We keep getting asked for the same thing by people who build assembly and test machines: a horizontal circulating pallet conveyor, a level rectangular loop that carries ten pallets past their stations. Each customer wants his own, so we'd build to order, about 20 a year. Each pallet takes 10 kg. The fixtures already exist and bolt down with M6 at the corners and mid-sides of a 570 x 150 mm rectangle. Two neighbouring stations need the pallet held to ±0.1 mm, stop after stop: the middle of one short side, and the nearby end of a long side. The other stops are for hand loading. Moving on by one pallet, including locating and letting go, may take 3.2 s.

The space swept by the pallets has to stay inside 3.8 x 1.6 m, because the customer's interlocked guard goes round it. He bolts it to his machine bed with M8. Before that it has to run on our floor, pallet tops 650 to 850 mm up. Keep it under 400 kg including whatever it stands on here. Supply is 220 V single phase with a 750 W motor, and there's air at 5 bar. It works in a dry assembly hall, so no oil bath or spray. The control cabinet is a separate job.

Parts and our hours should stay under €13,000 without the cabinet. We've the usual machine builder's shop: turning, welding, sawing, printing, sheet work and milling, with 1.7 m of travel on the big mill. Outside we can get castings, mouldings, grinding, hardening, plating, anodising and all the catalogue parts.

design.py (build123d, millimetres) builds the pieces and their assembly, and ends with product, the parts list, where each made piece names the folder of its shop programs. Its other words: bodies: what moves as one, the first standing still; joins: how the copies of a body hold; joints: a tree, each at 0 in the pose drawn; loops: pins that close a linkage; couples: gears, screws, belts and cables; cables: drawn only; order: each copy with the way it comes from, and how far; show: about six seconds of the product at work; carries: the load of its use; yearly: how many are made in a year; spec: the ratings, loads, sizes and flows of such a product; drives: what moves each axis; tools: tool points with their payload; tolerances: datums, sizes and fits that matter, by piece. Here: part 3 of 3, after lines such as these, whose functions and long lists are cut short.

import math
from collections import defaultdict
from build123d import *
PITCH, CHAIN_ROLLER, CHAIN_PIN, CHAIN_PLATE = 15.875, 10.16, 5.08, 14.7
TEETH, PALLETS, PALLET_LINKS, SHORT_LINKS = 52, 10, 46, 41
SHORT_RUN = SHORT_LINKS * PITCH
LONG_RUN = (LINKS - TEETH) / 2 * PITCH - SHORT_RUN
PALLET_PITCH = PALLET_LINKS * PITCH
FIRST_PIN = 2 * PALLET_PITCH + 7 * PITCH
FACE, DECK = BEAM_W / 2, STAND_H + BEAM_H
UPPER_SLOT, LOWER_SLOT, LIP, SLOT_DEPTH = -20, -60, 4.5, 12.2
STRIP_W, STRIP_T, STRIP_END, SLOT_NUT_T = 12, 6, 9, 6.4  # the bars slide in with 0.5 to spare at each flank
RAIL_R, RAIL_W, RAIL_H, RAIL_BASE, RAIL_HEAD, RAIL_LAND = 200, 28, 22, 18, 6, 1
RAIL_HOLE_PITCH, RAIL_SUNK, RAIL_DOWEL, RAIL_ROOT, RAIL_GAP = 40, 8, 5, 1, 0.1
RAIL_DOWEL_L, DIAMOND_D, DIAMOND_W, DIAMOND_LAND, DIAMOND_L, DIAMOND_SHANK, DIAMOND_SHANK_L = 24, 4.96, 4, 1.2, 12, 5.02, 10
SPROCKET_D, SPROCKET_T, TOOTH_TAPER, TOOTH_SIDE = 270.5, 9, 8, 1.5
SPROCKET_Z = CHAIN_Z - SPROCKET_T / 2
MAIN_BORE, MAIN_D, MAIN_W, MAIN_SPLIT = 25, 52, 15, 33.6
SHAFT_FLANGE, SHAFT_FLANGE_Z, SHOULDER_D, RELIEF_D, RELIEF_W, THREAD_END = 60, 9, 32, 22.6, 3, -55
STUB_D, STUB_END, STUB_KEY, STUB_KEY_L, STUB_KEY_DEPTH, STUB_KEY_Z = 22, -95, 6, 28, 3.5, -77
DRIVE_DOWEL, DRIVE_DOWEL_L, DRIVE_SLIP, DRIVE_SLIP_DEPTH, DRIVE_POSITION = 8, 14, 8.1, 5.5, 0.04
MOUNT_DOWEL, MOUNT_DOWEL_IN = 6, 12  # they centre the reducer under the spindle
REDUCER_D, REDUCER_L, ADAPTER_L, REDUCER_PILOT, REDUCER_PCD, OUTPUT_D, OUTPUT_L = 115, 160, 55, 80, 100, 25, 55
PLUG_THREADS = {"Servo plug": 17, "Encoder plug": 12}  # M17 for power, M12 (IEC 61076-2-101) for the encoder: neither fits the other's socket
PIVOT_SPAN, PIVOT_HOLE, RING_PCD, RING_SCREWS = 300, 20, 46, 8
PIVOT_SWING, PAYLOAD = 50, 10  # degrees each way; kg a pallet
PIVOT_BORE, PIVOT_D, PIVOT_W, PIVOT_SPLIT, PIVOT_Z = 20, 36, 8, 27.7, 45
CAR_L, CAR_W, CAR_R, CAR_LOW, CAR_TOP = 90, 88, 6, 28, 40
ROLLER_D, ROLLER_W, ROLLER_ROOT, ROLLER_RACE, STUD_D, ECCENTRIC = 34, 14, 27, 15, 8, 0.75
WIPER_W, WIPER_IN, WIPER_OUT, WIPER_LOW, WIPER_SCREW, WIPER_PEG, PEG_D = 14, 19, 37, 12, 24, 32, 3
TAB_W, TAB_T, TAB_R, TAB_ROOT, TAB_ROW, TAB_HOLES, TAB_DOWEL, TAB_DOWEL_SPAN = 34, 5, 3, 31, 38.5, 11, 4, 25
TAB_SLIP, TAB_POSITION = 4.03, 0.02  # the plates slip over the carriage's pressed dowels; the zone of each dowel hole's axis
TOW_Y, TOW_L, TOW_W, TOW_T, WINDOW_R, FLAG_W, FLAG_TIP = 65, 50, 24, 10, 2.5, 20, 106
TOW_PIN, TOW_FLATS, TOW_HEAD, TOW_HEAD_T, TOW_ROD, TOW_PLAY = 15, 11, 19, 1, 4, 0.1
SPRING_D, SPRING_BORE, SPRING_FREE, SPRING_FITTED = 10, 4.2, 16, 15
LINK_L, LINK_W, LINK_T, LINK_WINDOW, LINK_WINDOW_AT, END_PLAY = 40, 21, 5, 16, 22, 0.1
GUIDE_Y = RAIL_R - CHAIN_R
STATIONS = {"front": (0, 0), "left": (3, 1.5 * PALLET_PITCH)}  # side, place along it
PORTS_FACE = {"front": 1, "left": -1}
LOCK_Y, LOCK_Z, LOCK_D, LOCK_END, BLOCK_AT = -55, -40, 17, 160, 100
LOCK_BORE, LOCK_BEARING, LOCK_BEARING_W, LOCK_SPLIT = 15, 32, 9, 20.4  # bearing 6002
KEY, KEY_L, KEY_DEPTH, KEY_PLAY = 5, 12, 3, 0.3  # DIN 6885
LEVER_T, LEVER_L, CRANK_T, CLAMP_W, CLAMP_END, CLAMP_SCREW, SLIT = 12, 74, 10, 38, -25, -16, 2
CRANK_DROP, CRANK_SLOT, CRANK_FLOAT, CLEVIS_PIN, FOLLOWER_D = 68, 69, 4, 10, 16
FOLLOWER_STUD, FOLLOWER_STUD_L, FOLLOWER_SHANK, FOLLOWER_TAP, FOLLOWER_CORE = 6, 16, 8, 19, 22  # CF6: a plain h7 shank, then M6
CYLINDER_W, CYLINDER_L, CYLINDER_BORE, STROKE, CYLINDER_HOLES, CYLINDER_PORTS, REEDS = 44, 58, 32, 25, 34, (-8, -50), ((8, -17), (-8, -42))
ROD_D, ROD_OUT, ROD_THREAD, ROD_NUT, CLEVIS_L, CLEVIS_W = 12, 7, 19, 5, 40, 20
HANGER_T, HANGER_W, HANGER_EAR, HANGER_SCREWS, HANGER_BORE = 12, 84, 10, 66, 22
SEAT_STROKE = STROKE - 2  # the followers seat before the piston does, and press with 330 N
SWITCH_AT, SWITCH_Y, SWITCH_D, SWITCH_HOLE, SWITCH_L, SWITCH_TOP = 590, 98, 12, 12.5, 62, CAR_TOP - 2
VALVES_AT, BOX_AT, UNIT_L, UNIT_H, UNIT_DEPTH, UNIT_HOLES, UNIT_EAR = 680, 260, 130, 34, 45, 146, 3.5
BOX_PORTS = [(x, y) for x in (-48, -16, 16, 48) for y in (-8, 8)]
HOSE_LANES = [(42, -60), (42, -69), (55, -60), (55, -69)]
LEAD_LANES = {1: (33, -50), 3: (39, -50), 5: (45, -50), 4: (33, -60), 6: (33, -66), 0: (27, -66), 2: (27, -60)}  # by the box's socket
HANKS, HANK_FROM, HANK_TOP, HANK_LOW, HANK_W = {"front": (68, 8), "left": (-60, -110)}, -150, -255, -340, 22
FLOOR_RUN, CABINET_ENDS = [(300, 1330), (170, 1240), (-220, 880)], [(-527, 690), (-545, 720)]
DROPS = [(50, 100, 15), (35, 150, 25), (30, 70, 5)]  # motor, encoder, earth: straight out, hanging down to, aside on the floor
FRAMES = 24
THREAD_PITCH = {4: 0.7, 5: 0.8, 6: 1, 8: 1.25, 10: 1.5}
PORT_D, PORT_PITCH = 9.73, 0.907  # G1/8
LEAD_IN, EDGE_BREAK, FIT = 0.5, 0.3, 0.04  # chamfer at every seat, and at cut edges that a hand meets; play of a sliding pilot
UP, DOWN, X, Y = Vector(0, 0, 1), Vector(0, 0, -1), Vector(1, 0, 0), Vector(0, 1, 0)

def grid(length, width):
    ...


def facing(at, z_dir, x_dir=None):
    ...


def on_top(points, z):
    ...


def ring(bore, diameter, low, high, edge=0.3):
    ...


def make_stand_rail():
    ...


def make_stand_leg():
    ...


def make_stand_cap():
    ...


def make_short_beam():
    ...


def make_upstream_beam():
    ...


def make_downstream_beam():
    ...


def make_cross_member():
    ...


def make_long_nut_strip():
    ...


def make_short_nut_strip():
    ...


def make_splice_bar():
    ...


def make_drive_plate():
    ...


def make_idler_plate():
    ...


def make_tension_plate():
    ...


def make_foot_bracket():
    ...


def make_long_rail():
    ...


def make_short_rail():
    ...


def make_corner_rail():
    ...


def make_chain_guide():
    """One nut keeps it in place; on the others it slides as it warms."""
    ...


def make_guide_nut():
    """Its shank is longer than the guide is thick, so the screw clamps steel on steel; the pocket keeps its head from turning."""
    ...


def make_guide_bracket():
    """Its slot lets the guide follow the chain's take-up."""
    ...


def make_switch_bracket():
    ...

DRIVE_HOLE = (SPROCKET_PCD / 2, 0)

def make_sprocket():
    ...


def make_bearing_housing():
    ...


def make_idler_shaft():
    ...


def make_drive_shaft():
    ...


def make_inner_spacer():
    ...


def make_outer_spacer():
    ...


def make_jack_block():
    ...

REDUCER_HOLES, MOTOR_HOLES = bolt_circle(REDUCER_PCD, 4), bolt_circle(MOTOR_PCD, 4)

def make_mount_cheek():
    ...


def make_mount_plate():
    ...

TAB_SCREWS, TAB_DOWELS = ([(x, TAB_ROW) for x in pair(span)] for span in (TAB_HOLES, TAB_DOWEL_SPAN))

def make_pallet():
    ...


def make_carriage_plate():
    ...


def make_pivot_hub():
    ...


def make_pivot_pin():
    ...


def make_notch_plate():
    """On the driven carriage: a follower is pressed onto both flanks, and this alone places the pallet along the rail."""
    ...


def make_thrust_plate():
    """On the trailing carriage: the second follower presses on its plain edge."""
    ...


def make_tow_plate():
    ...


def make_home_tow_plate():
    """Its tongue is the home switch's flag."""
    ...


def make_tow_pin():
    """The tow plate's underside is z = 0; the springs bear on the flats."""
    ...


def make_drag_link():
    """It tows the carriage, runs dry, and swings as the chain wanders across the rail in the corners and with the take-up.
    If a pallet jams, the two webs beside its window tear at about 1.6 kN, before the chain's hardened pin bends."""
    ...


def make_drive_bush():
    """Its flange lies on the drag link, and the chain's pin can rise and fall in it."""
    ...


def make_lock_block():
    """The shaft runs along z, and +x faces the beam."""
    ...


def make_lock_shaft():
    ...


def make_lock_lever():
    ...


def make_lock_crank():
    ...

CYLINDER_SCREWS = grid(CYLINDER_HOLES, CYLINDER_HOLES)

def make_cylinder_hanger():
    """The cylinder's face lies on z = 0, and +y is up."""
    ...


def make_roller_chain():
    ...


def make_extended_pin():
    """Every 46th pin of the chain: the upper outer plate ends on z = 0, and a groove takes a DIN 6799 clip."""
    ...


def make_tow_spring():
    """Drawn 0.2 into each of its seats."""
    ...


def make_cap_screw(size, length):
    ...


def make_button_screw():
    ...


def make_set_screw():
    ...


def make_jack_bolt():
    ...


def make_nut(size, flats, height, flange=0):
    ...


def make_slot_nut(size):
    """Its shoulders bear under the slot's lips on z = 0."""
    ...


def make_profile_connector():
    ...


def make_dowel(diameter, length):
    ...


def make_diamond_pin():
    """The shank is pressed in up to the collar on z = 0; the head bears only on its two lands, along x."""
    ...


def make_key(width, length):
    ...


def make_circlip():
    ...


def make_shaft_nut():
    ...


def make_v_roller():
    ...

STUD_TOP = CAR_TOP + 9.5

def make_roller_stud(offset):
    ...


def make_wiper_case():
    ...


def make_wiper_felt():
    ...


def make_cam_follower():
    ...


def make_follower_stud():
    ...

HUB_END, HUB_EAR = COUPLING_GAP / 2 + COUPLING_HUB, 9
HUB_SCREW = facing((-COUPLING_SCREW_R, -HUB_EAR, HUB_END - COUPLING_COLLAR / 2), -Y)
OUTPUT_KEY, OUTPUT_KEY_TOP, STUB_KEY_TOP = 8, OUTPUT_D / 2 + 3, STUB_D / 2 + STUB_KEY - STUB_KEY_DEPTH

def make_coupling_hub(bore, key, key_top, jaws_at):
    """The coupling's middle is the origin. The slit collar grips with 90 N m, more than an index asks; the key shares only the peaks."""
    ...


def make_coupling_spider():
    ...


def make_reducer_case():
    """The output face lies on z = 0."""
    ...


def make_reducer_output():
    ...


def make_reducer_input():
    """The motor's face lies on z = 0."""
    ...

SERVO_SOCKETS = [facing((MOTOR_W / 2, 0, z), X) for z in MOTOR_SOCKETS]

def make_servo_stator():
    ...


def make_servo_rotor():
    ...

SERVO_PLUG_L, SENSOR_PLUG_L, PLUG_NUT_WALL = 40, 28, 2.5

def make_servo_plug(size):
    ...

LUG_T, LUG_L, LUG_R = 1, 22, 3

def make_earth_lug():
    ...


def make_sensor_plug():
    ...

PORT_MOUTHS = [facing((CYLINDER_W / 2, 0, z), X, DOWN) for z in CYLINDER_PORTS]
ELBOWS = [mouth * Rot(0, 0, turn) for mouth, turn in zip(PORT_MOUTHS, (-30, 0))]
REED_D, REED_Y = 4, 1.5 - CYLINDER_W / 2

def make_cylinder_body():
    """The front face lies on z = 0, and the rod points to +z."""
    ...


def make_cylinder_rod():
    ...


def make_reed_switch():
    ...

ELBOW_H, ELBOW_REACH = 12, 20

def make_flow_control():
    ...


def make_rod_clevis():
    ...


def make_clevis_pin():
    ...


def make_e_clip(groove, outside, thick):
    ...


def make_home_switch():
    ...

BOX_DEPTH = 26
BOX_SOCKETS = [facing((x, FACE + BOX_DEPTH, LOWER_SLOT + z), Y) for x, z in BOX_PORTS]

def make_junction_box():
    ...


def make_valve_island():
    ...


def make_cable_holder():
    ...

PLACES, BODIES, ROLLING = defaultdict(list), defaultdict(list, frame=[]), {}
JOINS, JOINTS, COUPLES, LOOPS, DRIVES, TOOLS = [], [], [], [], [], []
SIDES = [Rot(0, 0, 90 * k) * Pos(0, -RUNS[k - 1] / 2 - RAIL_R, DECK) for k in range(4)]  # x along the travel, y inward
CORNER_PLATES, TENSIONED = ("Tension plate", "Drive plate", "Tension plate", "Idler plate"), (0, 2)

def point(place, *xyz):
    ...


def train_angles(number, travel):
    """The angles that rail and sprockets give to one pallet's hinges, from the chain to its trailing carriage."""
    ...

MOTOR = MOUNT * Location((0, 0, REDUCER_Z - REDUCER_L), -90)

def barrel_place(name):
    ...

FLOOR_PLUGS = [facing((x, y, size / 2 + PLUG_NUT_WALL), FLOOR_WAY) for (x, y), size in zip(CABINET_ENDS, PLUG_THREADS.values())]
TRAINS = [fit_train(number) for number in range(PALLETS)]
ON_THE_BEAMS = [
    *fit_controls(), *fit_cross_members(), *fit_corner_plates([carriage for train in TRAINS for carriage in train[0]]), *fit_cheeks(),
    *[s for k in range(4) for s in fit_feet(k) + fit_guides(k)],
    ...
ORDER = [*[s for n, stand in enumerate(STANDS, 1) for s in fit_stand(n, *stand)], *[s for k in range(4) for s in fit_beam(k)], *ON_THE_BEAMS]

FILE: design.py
# The bolted frame lies on the stands' top rails by its weight; the slots of its foot brackets wait for the user's machine bed.
RESTS = {"Short beam-1": (8, 29), "Downstream beam-1": (13, 15), "Foot bracket-1": (32,), "Foot bracket-2": (5,), "Foot bracket-6": (14,), "Foot bracket-8": (23,)}
JOINS += [[copy, f"Stand rail-{n}", "rests"] for copy, rails in RESTS.items() for n in rails]


# ---------------------------------------------------------------- cables and hoses
def cable(diameter, finish, corners):
    """A line through those points, with its corners rounded."""
    corners = [Vector(p) for p in corners]
    through = []
    for n, (a, b) in enumerate(zip(corners, corners[1:])):
        along, length = (b - a).normalized(), (b - a).length
        bend = min(6 * diameter, length / 2)
        for distance in sorted({0 if n == 0 else bend, length if n == len(corners) - 2 else length - bend}):
            through.append(["frame", [round(v, 2) for v in a + along * distance], [round(v, 3) for v in along]])
    return {"d": diameter, "finish": finish, "through": through}


def on_side(k, *points):
    return [point(SIDES[k], *p) for p in points]


def round_the_corner(y, z):
    """Where a lane on the left beam meets the same lane on the front beam."""
    return on_side(3, (LONG_RUN / 2 + RAIL_R - y, y, z))


def into_box(port):
    """From its lane on the front beam round into a plug of the junction box."""
    port_x, port_z = BOX_AT + BOX_PORTS[port][0], LOWER_SLOT + BOX_PORTS[port][1]
    plug, out = FACE + BOX_DEPTH + SENSOR_PLUG_L, 105 + 7 * (port // 2)
    x, (y, z) = BOX_AT - 95 - 10 * (port // 2), LEAD_LANES[port]
    return on_side(0, (x, y, z), (x, out, port_z), (port_x, out, port_z), (port_x, plug, port_z))


def hank(x, y):
    """A reed switch's spare lead hangs in three turns under its cylinder."""
    turns = [(x + u, y + 3 * n + v, z) for n in range(3)
             for u, v, z in ((0, 0, HANK_LOW), (-HANK_W, 1, HANK_LOW), (-HANK_W, 2, HANK_TOP), (0, 3, HANK_TOP))]
    return [(x, y, HANK_FROM), *turns[:-1], (x + 1, y + 3, HANK_TOP + 20), (x + 1, y + 3, HANK_FROM - 6)]


def harness():
    lines, valve_end = [], VALVES_AT + UNIT_L / 2
    for n, (y, z) in enumerate(HOSE_LANES):
        name = "front" if n < 2 else "left"
        k, x = STATIONS[name]
        elbow, turn_off = barrel_place(name) * ELBOWS[n % 2], x + PORTS_FACE[name] * (95 - 12 * (n % 2))
        run = round_the_corner(y, z) if name == "front" else []
        loop = on_side(k, (turn_off, y, z), (turn_off, 125, z))
        lines.append(cable(6, "black plastic", on_side(3, (valve_end, y, z)) + run + loop + [point(elbow, ELBOW_REACH + d, 0, ELBOW_H) for d in (55, 0)]))
    coil_y = FACE + UNIT_DEPTH + 10
    starts = {1: [(SWITCH_AT, SWITCH_Y, SWITCH_TOP - SWITCH_L), (SWITCH_AT, SWITCH_Y, -52), (valve_end + 20, SWITCH_Y, -52)],
              3: [(valve_end - 15, coil_y, -47), (valve_end + 70, coil_y, -47)],
              5: [(valve_end - 15, coil_y, -66), (valve_end + 70, coil_y, -66), (valve_end + 120, coil_y, -50)]}
    for port, start in starts.items():
        lane = LEAD_LANES[port]
        lines.append(cable(4, "black rubber", on_side(3, *start, (start[-1][0] + 40, *lane)) + round_the_corner(*lane) + into_box(port)))
    for name, ports in (("left", (4, 6)), ("front", (0, 2))):
        k, x = STATIONS[name]
        for port, (u, w), hang, aside in zip(ports, REEDS, HANKS[name], (63, 53)):
            (y, z), riser = LEAD_LANES[port], x + PORTS_FACE[name] * aside
            reed = (x + u, HANGER_T / 2 - w, LOCK_Z - CRANK_DROP + REED_Y - 3.5)
            corners = on_side(k, reed, (*reed[:2], HANK_FROM), *hank(x + hang, 8), (riser, y, HANK_FROM - 6), (riser, y, z))
            lines.append(cable(2.5, "light grey plastic", corners + round_the_corner(y, z) * (name == "left") + into_box(port)))
    supply = [(7, "black rubber", MOTOR * socket * Pos(0, 0, SERVO_PLUG_L), end * Pos(0, 0, SERVO_PLUG_L)) for socket, end in zip(SERVO_SOCKETS, FLOOR_PLUGS)]
    supply.append((4, "green plastic", *[lug * facing((LUG_L, 0, LUG_R), X, Y) for lug in PLACES["Earth lug"]]))
    for (diameter, finish, start, end), (out, low, aside) in zip(supply, DROPS):
        drop = point(start, 0, 0, out)
        floor = [(x - aside, y + aside, diameter / 2 + 0.5) for x, y in FLOOR_RUN]
        lines.append(cable(diameter, finish, [point(start), drop, (*drop[:2], low), *floor, point(end, 0, 0, 2 * SERVO_PLUG_L), point(end)]))
    return lines


# ---------------------------------------------------------------- the cycle: index, lock, work, unlock
def cycle():
    first_stop = (SHORT_RUN + PIVOT_SPAN) / 2 + math.sqrt(LINK_L ** 2 - (GUIDE_Y - TOW_Y) ** 2) - FIRST_PIN % PALLET_PITCH
    angles = lambda travel: {name: angle for number in range(PALLETS) for name, angle in train_angles(number, travel).items()}
    drawn, show = angles(0), []
    for start, stop, seconds in ((0, first_stop, 1.5), (first_stop, first_stop + PALLET_PITCH, 2)):
        frames = round(seconds * FRAMES)
        for frame in range(1, frames + 1):
            travel = start + (stop - start) * (1 - math.cos(math.pi * frame / frames)) / 2
            moved = {name: angle - drawn[name] for name, angle in angles(travel).items()}
            spin = math.degrees(4 * travel / (ROLLER_D + ROLLER_ROOT))
            move = {"drive": 360 * travel / (TEETH * PITCH), **moved, **{name: sense * spin for name, sense in ROLLING.items()}}
            show.append({"move": {name: round(value, 5) for name, value in move.items()}, "seconds": 1 / FRAMES, "steady": True})
        show += [{"move": {f"{name} cylinder": out for name in STATIONS}, "seconds": time} for out, time in ((SEAT_STROKE, 0.4), (SEAT_STROKE, 0.5), (0, 0.4))]
    return show


def copies(piece, shape):
    return [place * shape for place in PLACES[piece]]


if __name__ == "__main__":
    assembly = Compound(children=[
        *copies("Stand rail", make_stand_rail()),  # Stand rail
        *copies("Stand leg", make_stand_leg()),  # Stand leg
        *copies("Stand cap", make_stand_cap()),  # Stand cap
        *copies("Upstream beam", make_upstream_beam()),  # Upstream beam
        *copies("Downstream beam", make_downstream_beam()),  # Downstream beam
        *copies("Splice bar", make_splice_bar()),  # Splice bar
        *copies("Short beam", make_short_beam()),  # Short beam
        *copies("Cross member", make_cross_member()),  # Cross member
        *copies("Long nut strip", make_long_nut_strip()),  # Long nut strip
        *copies("Short nut strip", make_short_nut_strip()),  # Short nut strip
        *copies("Drive plate", make_drive_plate()),  # Drive plate
        *copies("Idler plate", make_idler_plate()),  # Idler plate
        *copies("Tension plate", make_tension_plate()),  # Tension plate
        *copies("Foot bracket", make_foot_bracket()),  # Foot bracket
        *copies("Long rail", make_long_rail()),  # Long rail
        *copies("Short rail", make_short_rail()),  # Short rail
        *copies("Corner rail", make_corner_rail()),  # Corner rail
        *copies("Chain guide", make_chain_guide()),  # Chain guide
        *copies("Guide nut", make_guide_nut()),  # Guide nut
        *copies("Guide bracket", make_guide_bracket()),  # Guide bracket
        *copies("Switch bracket", make_switch_bracket()),  # Switch bracket
        *copies("Sprocket", make_sprocket()),  # Sprocket
        *copies("Bearing housing", make_bearing_housing()),  # Bearing housing
        *copies("Idler shaft", make_idler_shaft()),  # Idler shaft
        *copies("Drive shaft", make_drive_shaft()),  # Drive shaft
        *copies("Inner spacer", make_inner_spacer()),  # Inner spacer
        *copies("Outer spacer", make_outer_spacer()),  # Outer spacer
        *copies("Jack block", make_jack_block()),  # Jack block
        *copies("Mount cheek", make_mount_cheek()),  # Mount cheek
        *copies("Mount plate", make_mount_plate()),  # Mount plate
        *copies("Pallet", make_pallet()),  # Pallet
        *copies("Carriage plate", make_carriage_plate()),  # Carriage plate
        *copies("Pivot hub", make_pivot_hub()),  # Pivot hub
        *copies("Pivot pin", make_pivot_pin()),  # Pivot pin
        *copies("Notch plate", make_notch_plate()),  # Notch plate
        *copies("Thrust plate", make_thrust_plate()),  # Thrust plate
        *copies("Tow plate", make_tow_plate()),  # Tow plate
        *copies("Home tow plate", make_home_tow_plate()),  # Home tow plate
        *copies("Tow pin", make_tow_pin()),  # Tow pin
        *copies("Drag link", make_drag_link()),  # Drag link
        *copies("Drive bush", make_drive_bush()),  # Drive bush
        *copies("Lock block", make_lock_block()),  # Lock block
        *copies("Lock shaft", make_lock_shaft()),  # Lock shaft
        *copies("Lock lever", make_lock_lever()),  # Lock lever
        *copies("Lock crank", make_lock_crank()),  # Lock crank

        *copies("Cylinder hanger", make_cylinder_hanger()),  # Cylinder hanger
        *copies("Roller chain", make_roller_chain()),  # Roller chain
        *copies("Extended pin", make_extended_pin()),  # Extended pin
        *copies("Tow spring", make_tow_spring()),  # Tow spring
        *copies("Tow rod", make_dowel(TOW_ROD, TOW_L)),  # Tow rod
        *copies("V roller", make_v_roller()),  # V roller
        *copies("Wiper case", make_wiper_case()),  # Wiper case
        *copies("Wiper felt", make_wiper_felt()),  # Wiper felt
        *copies("Cam follower", make_cam_follower()),  # Cam follower
        *copies("Follower stud", make_follower_stud()),  # Follower stud
        *copies("Coupling spider", make_coupling_spider()),  # Coupling spider
        *copies("Reducer case", make_reducer_case()),  # Reducer case
        *copies("Reducer output", make_reducer_output()),  # Reducer output
        *copies("Reducer input", make_reducer_input()),  # Reducer input
        *copies("Servo stator", make_servo_stator()),  # Servo stator
        *copies("Servo rotor", make_servo_rotor()),  # Servo rotor
        *copies("Servo plug", make_servo_plug(PLUG_THREADS["Servo plug"])),  # Servo plug
        *copies("Encoder plug", make_servo_plug(PLUG_THREADS["Encoder plug"])),  # Encoder plug
        *copies("Earth lug", make_earth_lug()),  # Earth lug
        *copies("Sensor plug", make_sensor_plug()),  # Sensor plug
        *copies("Cylinder body", make_cylinder_body()),  # Cylinder body
        *copies("Cylinder rod", make_cylinder_rod()),  # Cylinder rod
        *copies("Reed switch", make_reed_switch()),  # Reed switch
        *copies("Flow control", make_flow_control()),  # Flow control
        *copies("Rod clevis", make_rod_clevis()),  # Rod clevis
        *copies("Clevis pin", make_clevis_pin()),  # Clevis pin
        *copies("E clip 4", make_e_clip(4, 9, 0.7)),  # E clip 4
        *copies("E clip 8", make_e_clip(8, 16, 1)),  # E clip 8
        *copies("Home switch", make_home_switch()),  # Home switch
        *copies("Junction box", make_junction_box()),  # Junction box
        *copies("Valve island", make_valve_island()),  # Valve island
        *copies("Cable holder", make_cable_holder()),  # Cable holder
        *copies("Profile connector", make_profile_connector()),  # Profile connector
        *copies("Circlip", make_circlip()),  # Circlip
        *copies("Shaft nut", make_shaft_nut()),  # Shaft nut
        *copies("Button screw", make_button_screw()),  # Button screw
        *copies("Set screw", make_set_screw()),  # Set screw
        *copies("Jack bolt", make_jack_bolt()),  # Jack bolt
        *copies("Concentric stud", make_roller_stud(0)),  # Concentric stud
        *copies("Eccentric stud", make_roller_stud(ECCENTRIC)),  # Eccentric stud
        *copies("Coupling upper hub", make_coupling_hub(STUB_D, STUB_KEY, STUB_KEY_TOP, 0)),  # Coupling upper hub
        *copies("Coupling lower hub", make_coupling_hub(OUTPUT_D, OUTPUT_KEY, OUTPUT_KEY_TOP, 45)),  # Coupling lower hub
        *copies("Pivot inner ring", ring(PIVOT_BORE, PIVOT_SPLIT, 0, PIVOT_W)),  # Pivot inner ring
        *copies("Pivot outer ring", ring(PIVOT_SPLIT + FIT, PIVOT_D, 0, PIVOT_W)),  # Pivot outer ring
        *copies("Bearing 6205 inner ring", ring(MAIN_BORE, MAIN_SPLIT, 0, MAIN_W)),  # Bearing 6205 inner ring
        *copies("Bearing 6205 outer ring", ring(MAIN_SPLIT + FIT, MAIN_D, 0, MAIN_W)),  # Bearing 6205 outer ring
        *copies("Bearing 6002 inner ring", ring(LOCK_BORE, LOCK_SPLIT, 0, LOCK_BEARING_W)),  # Bearing 6002 inner ring
        *copies("Bearing 6002 outer ring", ring(LOCK_SPLIT + FIT, LOCK_BEARING, 0, LOCK_BEARING_W)),  # Bearing 6002 outer ring
        *copies("Flange nut", make_nut(8, 13, 8, flange=17)),  # Flange nut
        *copies("Jam nut", make_nut(8, 13, 4)),  # Jam nut
        *copies("Rod nut", make_nut(10, 16, ROD_NUT)),  # Rod nut
        *copies("Switch nut", make_nut(SWITCH_D, 17, 4)),  # Switch nut
        *copies("Slot nut M5", make_slot_nut(5)),  # Slot nut M5
        *copies("Slot nut M6", make_slot_nut(6)),  # Slot nut M6
        *copies("Dowel 4x12", make_dowel(TAB_DOWEL, 12)),  # Dowel 4x12
        *copies("Dowel 5x24", make_dowel(RAIL_DOWEL, RAIL_DOWEL_L)),  # Dowel 5x24
        *copies("Diamond pin", make_diamond_pin()),  # Diamond pin
        *copies("Dowel 6x20", make_dowel(MOUNT_DOWEL, 20)),  # Dowel 6x20
        *copies("Dowel 8x14", make_dowel(DRIVE_DOWEL, DRIVE_DOWEL_L)),  # Dowel 8x14
        *copies("Key 5x12", make_key(KEY, KEY_L)),  # Key 5x12
        *copies("Key 6x28", make_key(STUB_KEY, STUB_KEY_L)),  # Key 6x28
        *copies("Screw M4x16", make_cap_screw(4, 16)),  # Screw M4x16
        *copies("Screw M5x16", make_cap_screw(5, 16)),  # Screw M5x16
        *copies("Screw M5x35", make_cap_screw(5, 35)),  # Screw M5x35
        *copies("Screw M6x14", make_cap_screw(6, 14)),  # Screw M6x14
        *copies("Screw M6x16", make_cap_screw(6, 16)),  # Screw M6x16
        *copies("Screw M6x20", make_cap_screw(6, 20)),  # Screw M6x20
        *copies("Screw M6x25", make_cap_screw(6, 25)),  # Screw M6x25
        *copies("Screw M6x30", make_cap_screw(6, 30)),  # Screw M6x30
        *copies("Screw M6x35", make_cap_screw(6, 35)),  # Screw M6x35
        *copies("Screw M6x55", make_cap_screw(6, 55)),  # Screw M6x55
        *copies("Screw M6x70", make_cap_screw(6, 70)),  # Screw M6x70
        *copies("Screw M8x25", make_cap_screw(8, 25)),  # Screw M8x25
        *copies("Screw M10x30", make_cap_screw(10, 30)),  # Screw M10x30
    ])


def made(material, finish, *names):
    return {name: {"folder": name.lower().replace(" ", "_"), "material": material, "finish": finish} for name in names}


def bought(what, material, finish, grams, *threads, **more):
    return {"bought": what, "material": material, "finish": finish, "grams": grams, **({"threads": list(threads)} if threads else {}), **more}


def thread(male, diameter, pitch, mouth, depth):
    return {"male": male, "d": diameter, "pitch": pitch, "from": point(mouth), "to": point(mouth, 0, 0, -depth)}


def dowel_holes(points, z, zone=TAB_POSITION):
    return {"general": "ISO 2768-mK", "features": [{"at": [x, y, z], "position": zone} for x, y in points]}


ROLLER_CHAIN = "roller chain 10B-1, 460 pitches, self-lubricating, pre-stretched, length within +0.05 %, every 46th pin extended and grooved"
V_RAIL = "ring-guide V rail 28 x 22, hardened to 60 HRC and ground, of a matched set"
V_ROLLER = "V guide roller 34, 90 degree groove, two shielded ball rows, on a concentric or eccentric M8 stud"
WIPER = "rail lubricator with sprung, oiled felt"
PIVOT_BEARING = "crossed roller bearing RB2008, 20 x 36 x 8, sealed"
FOLLOWER = "cam follower CF6, 16 x 11, stud 6 x 16 with M6 end"
COUPLING = "jaw coupling size 28, backlash-free, 160 N m, steel clamping hubs with keyed bores 22 and 25"
REDUCER = "planetary reducer size 120, 50:1, 120 N m, 230 N m peak"
SERVO = "AC servo motor 220 V 750 W, 2.39 N m, 3000 rpm, with 17 bit absolute encoder"
CYLINDER = "compact air cylinder 32 x 25, magnetic piston, with two reed switches 24 V"

product = {
    "name": "Horizontal circulating pallet conveyor",
    "yearly": 20,
    "pieces": {
        **made("mild steel S235", "#45423f paint", "Stand rail", "Stand leg", "Stand cap"),
        **made("aluminium 6063-T6", "aluminium", "Upstream beam", "Downstream beam", "Short beam", "Cross member"),
        **made("aluminium 6061-T6", "aluminium", *CORNER_PLATES, "Mount cheek", "Mount plate", "Pallet", "Carriage plate", "Lock block", "Cylinder hanger"),
        **made("mild steel S235", "steel", "Long nut strip", "Short nut strip", "Splice bar"),
        **made("mild steel S235", "zinc steel", "Jack block"),
        **made("free-cutting steel 11SMnPb30", "blackened steel", "Guide nut"),
        **made("mild steel S235", "nickel", "Foot bracket"),
        **made("mild steel S235", "blackened steel", "Guide bracket", "Switch bracket"),
        **made("steel C45", "blackened steel", "Sprocket", "Bearing housing", "Pivot hub", "Pivot pin", "Tow plate", "Home tow plate"),
        **made("steel C45", "steel", "Idler shaft", "Drive shaft", "Inner spacer", "Outer spacer"),
        **made("steel C45", "nickel", "Lock lever", "Lock crank"),
        **made("steel C45", "chrome", "Lock shaft"),
        **made("tool steel O1", "blackened steel", "Notch plate", "Thrust plate"),
        **made("phosphor bronze", "bronze", "Drive bush", "Tow pin"),
        **made("acetal (POM)", "white plastic", "Drag link"),
        **made("HDPE", "black plastic", "Chain guide"),  # UHMW polyethylene
        **{f"Screw {size}": {"bought": f"ISO4762 {size}", "finish": "zinc steel"} for size in ("M4x16", "M6x14", "M6x16", "M6x70")},
        **{f"Screw {size}": {"bought": f"ISO4762 {size}", "finish": "blackened steel"} for size in
           ("M5x16", "M5x35", "M6x20", "M6x25", "M6x30", "M6x35", "M6x55", "M8x25", "M10x30")},
        "Button screw": {"bought": "ISO7380 M6x16", "finish": "zinc steel"},
        "Set screw": {"bought": "ISO4026 M6x12"},
        "Jack bolt": {"bought": "ISO4017 M8x60"},
        "Jam nut": {"bought": "ISO4035 M8"},
        "Rod nut": {"bought": "ISO4035 M10x1.25"},
        "Dowel 4x12": {"bought": "ISO2338 4x12"},
        "Dowel 5x24": {"bought": "ISO2338 5x24"},
        "Dowel 6x20": {"bought": "ISO2338 6x20"},
        "Dowel 8x14": {"bought": "ISO2338 8x14"},
        **{f"E clip {size}": {"bought": f"DIN6799 {size}"} for size in (4, 8)},
        **{f"Bearing {size} {part} ring": {"bought": f"BEARING {size}"} for size in (6205, 6002) for part in ("inner", "outer")},  # 2RS, C3
        **{f"Slot nut M{d}": bought(f"T-slot nut for profile, slot 8, M{d}, slide-in", "mild steel", "zinc steel", 12,
                                    thread(False, d, THREAD_PITCH[d], Pos(0, 0, 1.2), SLOT_NUT_T + 1.2)) for d in (5, 6)},
        "Profile connector": bought("anchor connector for profile, slot 8", "zinc", "zinc steel", 24),
        "Flange nut": bought("serrated flange nut M8, DIN 6923", "steel", "zinc steel", 7, thread(False, 8, 1.25, Pos(0, 0, 8), 8)),
        "Switch nut": bought("hex lock nut M12x1", "brass", "nickel", 4, thread(False, 12, 1, Pos(0, 0, 4), 4)),
        "Shaft nut": bought("slotted shaft nut KM5, M25x1.5", "steel", "steel", 28, thread(False, MAIN_BORE, 1.5, Pos(), 7)),
        "Circlip": bought("internal circlip DIN 472 52 x 2", "spring steel", "blackened steel", 9, flexible=True),
        "Key 5x12": bought("parallel key DIN6885 A 5 x 5 x 12", "steel C45", "steel", 2.1),
        "Key 6x28": bought("parallel key DIN6885 A 6 x 6 x 28", "steel C45", "steel", 7.5),
        "Roller chain": bought(ROLLER_CHAIN, "steel", "grey steel", 6940),
        "Extended pin": bought(ROLLER_CHAIN, "steel", "steel", 5.6),
        "Tow rod": bought("hardened dowel pin 4 m6 x 50, DIN 6325", "bearing steel", "ground steel", 4.9),
        "Diamond pin": bought(f"diamond locating pin with collar, hardened, shank {RAIL_DOWEL} p6 x {DIAMOND_SHANK_L}, head {DIAMOND_D} x {DIAMOND_L}",
                              "tool steel", "ground steel", 3.5),
        "Tow spring": bought(f"urethane buffer {SPRING_D} x {SPRING_BORE} x {SPRING_FREE}, 90 Shore A, 60 N/mm", "TPU", "yellow plastic", 1.2),
        "Long rail": bought(f"{V_RAIL}, straight {LONG_RUN - RAIL_GAP:.1f}", "bearing steel", "ground steel", 8380),
        "Short rail": bought(f"{V_RAIL}, straight {SHORT_RUN - RAIL_GAP:.1f}", "bearing steel", "ground steel", 2110),
        "Corner rail": bought(f"{V_RAIL}, 90 degree arc of diameter {2 * RAIL_R}", "bearing steel", "ground steel", 1020),
        "V roller": bought(V_ROLLER, "bearing steel", "ground steel", 62),
        **{name: bought(V_ROLLER, "steel", "blackened steel", 34, thread(True, STUD_D, 1.25, Pos(x, 0, STUD_TOP), 12))
           for name, x in (("Concentric stud", 0), ("Eccentric stud", ECCENTRIC))},
        "Wiper case": bought(WIPER, "acetal", "black plastic", 5, thread(False, 4, 0.7, Pos(0, WIPER_SCREW, CAR_LOW), 12)),
        "Wiper felt": bought(WIPER, "felt", "white felt", 0.3),
        "Pivot inner ring": bought(PIVOT_BEARING, "bearing steel", "ground steel", 16.4),
        "Pivot outer ring": bought(PIVOT_BEARING, "bearing steel", "ground steel", 23.6),
        "Cam follower": bought(FOLLOWER, "bearing steel", "ground steel", 12),
        "Follower stud": bought(FOLLOWER, "steel", "blackened steel", 7, thread(True, FOLLOWER_STUD, 1, Pos(0, 0, -FOLLOWER_SHANK), FOLLOWER_STUD_L - FOLLOWER_SHANK)),
        **{f"Coupling {name} hub": bought(COUPLING, "steel C45", "blackened steel", 830, thread(False, 8, 1.25, HUB_SCREW * Pos(0, 0, -HUB_EAR - SLIT / 2), 20))
           for name in ("upper", "lower")},
        "Coupling spider": bought(COUPLING, "polyurethane", "red plastic", 20),
        "Reducer case": bought(REDUCER, "steel and aluminium", "aluminium", 6500, *[thread(False, 10, 1.5, m, 18) for m in on_top(REDUCER_HOLES, 0)],
                               *[thread(False, 6, 1, facing((x, y, -REDUCER_L), DOWN), 14) for x, y in MOTOR_HOLES]),
        "Reducer output": bought(REDUCER, "steel", "steel", 1000),
        "Reducer input": bought(REDUCER, "steel", "steel", 500),
        "Servo stator": bought(SERVO, "steel and aluminium", "black paint", 2100,
                               *[thread(True, size, 1, m * Pos(0, 0, 10), 10) for m, size in zip(SERVO_SOCKETS, PLUG_THREADS.values())]),
        "Servo rotor": bought(SERVO, "steel", "steel", 850),
        "Servo plug": bought("keyed circular servo plug M17, 630 V 14 A", "zinc", "black plastic", 35, thread(False, PLUG_THREADS["Servo plug"], 1, Pos(0, 0, 10), 10)),
        "Encoder plug": bought("keyed circular signal plug M12, A-coded, 8 pins, shielded, 30 V 2 A", "zinc", "black plastic", 20,
                               thread(False, PLUG_THREADS["Encoder plug"], 1, Pos(0, 0, 10), 10)),
        "Earth lug": bought("toothed ring terminal M6, crimped on a 4 mm2 earth wire", "copper", "nickel", 2.5),
        "Cylinder body": bought(CYLINDER, "aluminium", "aluminium", 190, *[thread(False, 6, 1, m, 15) for m in on_top(CYLINDER_SCREWS, 0)],
                                *[thread(False, PORT_D, PORT_PITCH, m, 5.5) for m in PORT_MOUTHS]),
        "Cylinder rod": bought(CYLINDER, "stainless steel", "chrome", 80, thread(True, 10, 1.25, Pos(0, 0, ROD_OUT + ROD_THREAD), ROD_THREAD)),
        "Reed switch": bought(CYLINDER, "pa6", "black plastic", 0.6),
        "Flow control": bought("one-way flow control elbow G1/8, 6 mm tube", "brass", "nickel", 18, thread(True, PORT_D, PORT_PITCH, Pos(), 5)),
        "Rod clevis": bought("rod clevis ISO 8140 M10x1.25", "steel", "zinc steel", 70, thread(False, 10, 1.25, Pos(0, 0, CLEVIS_L / 2), CLEVIS_L / 2)),
        "Clevis pin": bought("grooved clevis pin 10 x 23.5", "steel", "zinc steel", 16),
        "Home switch": bought("inductive proximity switch M12, 24 V PNP, 4 mm", "brass", "nickel", 30, thread(True, SWITCH_D, 1, Pos(), SWITCH_L)),
        "Junction box": bought("sensor and actuator box 24 V 4 A, eight M8 sockets, 12-pole trunk connector", "pbt", "black plastic", 150,
                               *[thread(False, 8, 1, m, 8) for m in BOX_SOCKETS]),
        "Sensor plug": bought("moulded M8 sensor cable plug, keyed, 3 pins, 60 V, 3 A", "pa6", "black plastic", 6, thread(True, 8, 1, Pos(), 6)),
        "Valve island": bought("two 5/2 solenoid valves 24 V 3 W on a manifold with push-in ports and silencers", "aluminium", "aluminium", 520),
        "Cable holder": bought("cable holder for profile, slot 8", "pa6", "black plastic", 5),
    },
    "bodies": BODIES,
    # Screws and nuts in metal on the carriages, pivots, spindles, drive, guides, locks and splices take medium thread locker; the earth screw goes in dry.
    "joins": JOINS,
    # Each piece's dowel holes are reamed in one set-up and gauged, so that any notch, thrust or tow plate goes onto any carriage.
    "tolerances": {"Carriage plate": dowel_holes(grid(TAB_DOWEL_SPAN, 2 * TAB_ROW), (CAR_LOW + CAR_TOP) / 2),
                   "Drive shaft": dowel_holes([DRIVE_HOLE], (SHAFT_FLANGE_Z + SPROCKET_Z) / 2, DRIVE_POSITION),
                   "Sprocket": dowel_holes([DRIVE_HOLE], (DRIVE_SLIP_DEPTH - SPROCKET_T) / 2, DRIVE_POSITION),
                   **{name: dowel_holes(TAB_DOWELS, TAB_T / 2) for name in ("Notch plate", "Thrust plate", "Tow plate", "Home tow plate")}},
    "joints": JOINTS,
    "couples": COUPLES,
    "loops": LOOPS,
    "drives": DRIVES,
    "tools": TOOLS,
    # The cabinet, with 10 A breaker, residual current device, servo drive, PLC, 24 V supply, air regulator and stop button, stands apart and is left out.
    # Motor rail: servo drive with overload trip, 3 x 220 V, 4.8 A rated and 14 A peak; 4 x 1.5 mm2 with earth, from the M17 plug on the floor to the motor's upper socket.
    # Encoder rail: servo drive, 5 V 0.2 A; shielded pairs, from the M12 plug on the floor to the motor's lower socket. The level loop needs no holding brake.
    # Earth: 4 mm2 from the lug on the floor to a screw of its own in the mount plate.
    # Control rail: 24 V, fused at 2 A; the cabinet's cable plugs into the junction box's trunk connector. Sockets 0, 2: front lock shut, open;
    #   4, 6: left lock shut, open; 1: home switch; 3, 5: valve coils, 0.13 A each; 7: spare; all on 3 x 0.25 mm2. The chain runs only while both locks report open.
    # Air: the cabinet's 8 mm hose brings 5 bar to the valve island's inlet; two 6 mm hoses go to each cylinder. A live coil shuts its lock.
    # The two-channel stop button gives a category 1 stop (SS1): the servo brakes at its torque limit, from full speed and load in 0.15 s and 41 mm,
    #   and after 0.3 s the safety relay takes the torque off and cuts the valve coils and the air. If the mains fail, the drive's dynamic brake shorts the motor.
    # A jam trips the drive on its torque limit or following error. After each tensioning the stop is taught anew, midway between what the two locks ask.
    # Chain, sprockets, coupling and locks lie open and can trap a hand: the conveyor may run only inside the interlocked guard of the line that it serves.
    "cables": harness(),
    "order": ORDER,
    "show": cycle(),
    "carries": [{"on": [tool["on"]], "newtons": 9.81 * PAYLOAD} for tool in TOOLS],
    "spec": {"grams": 325000, "volts": 220, "watts": 750},
}
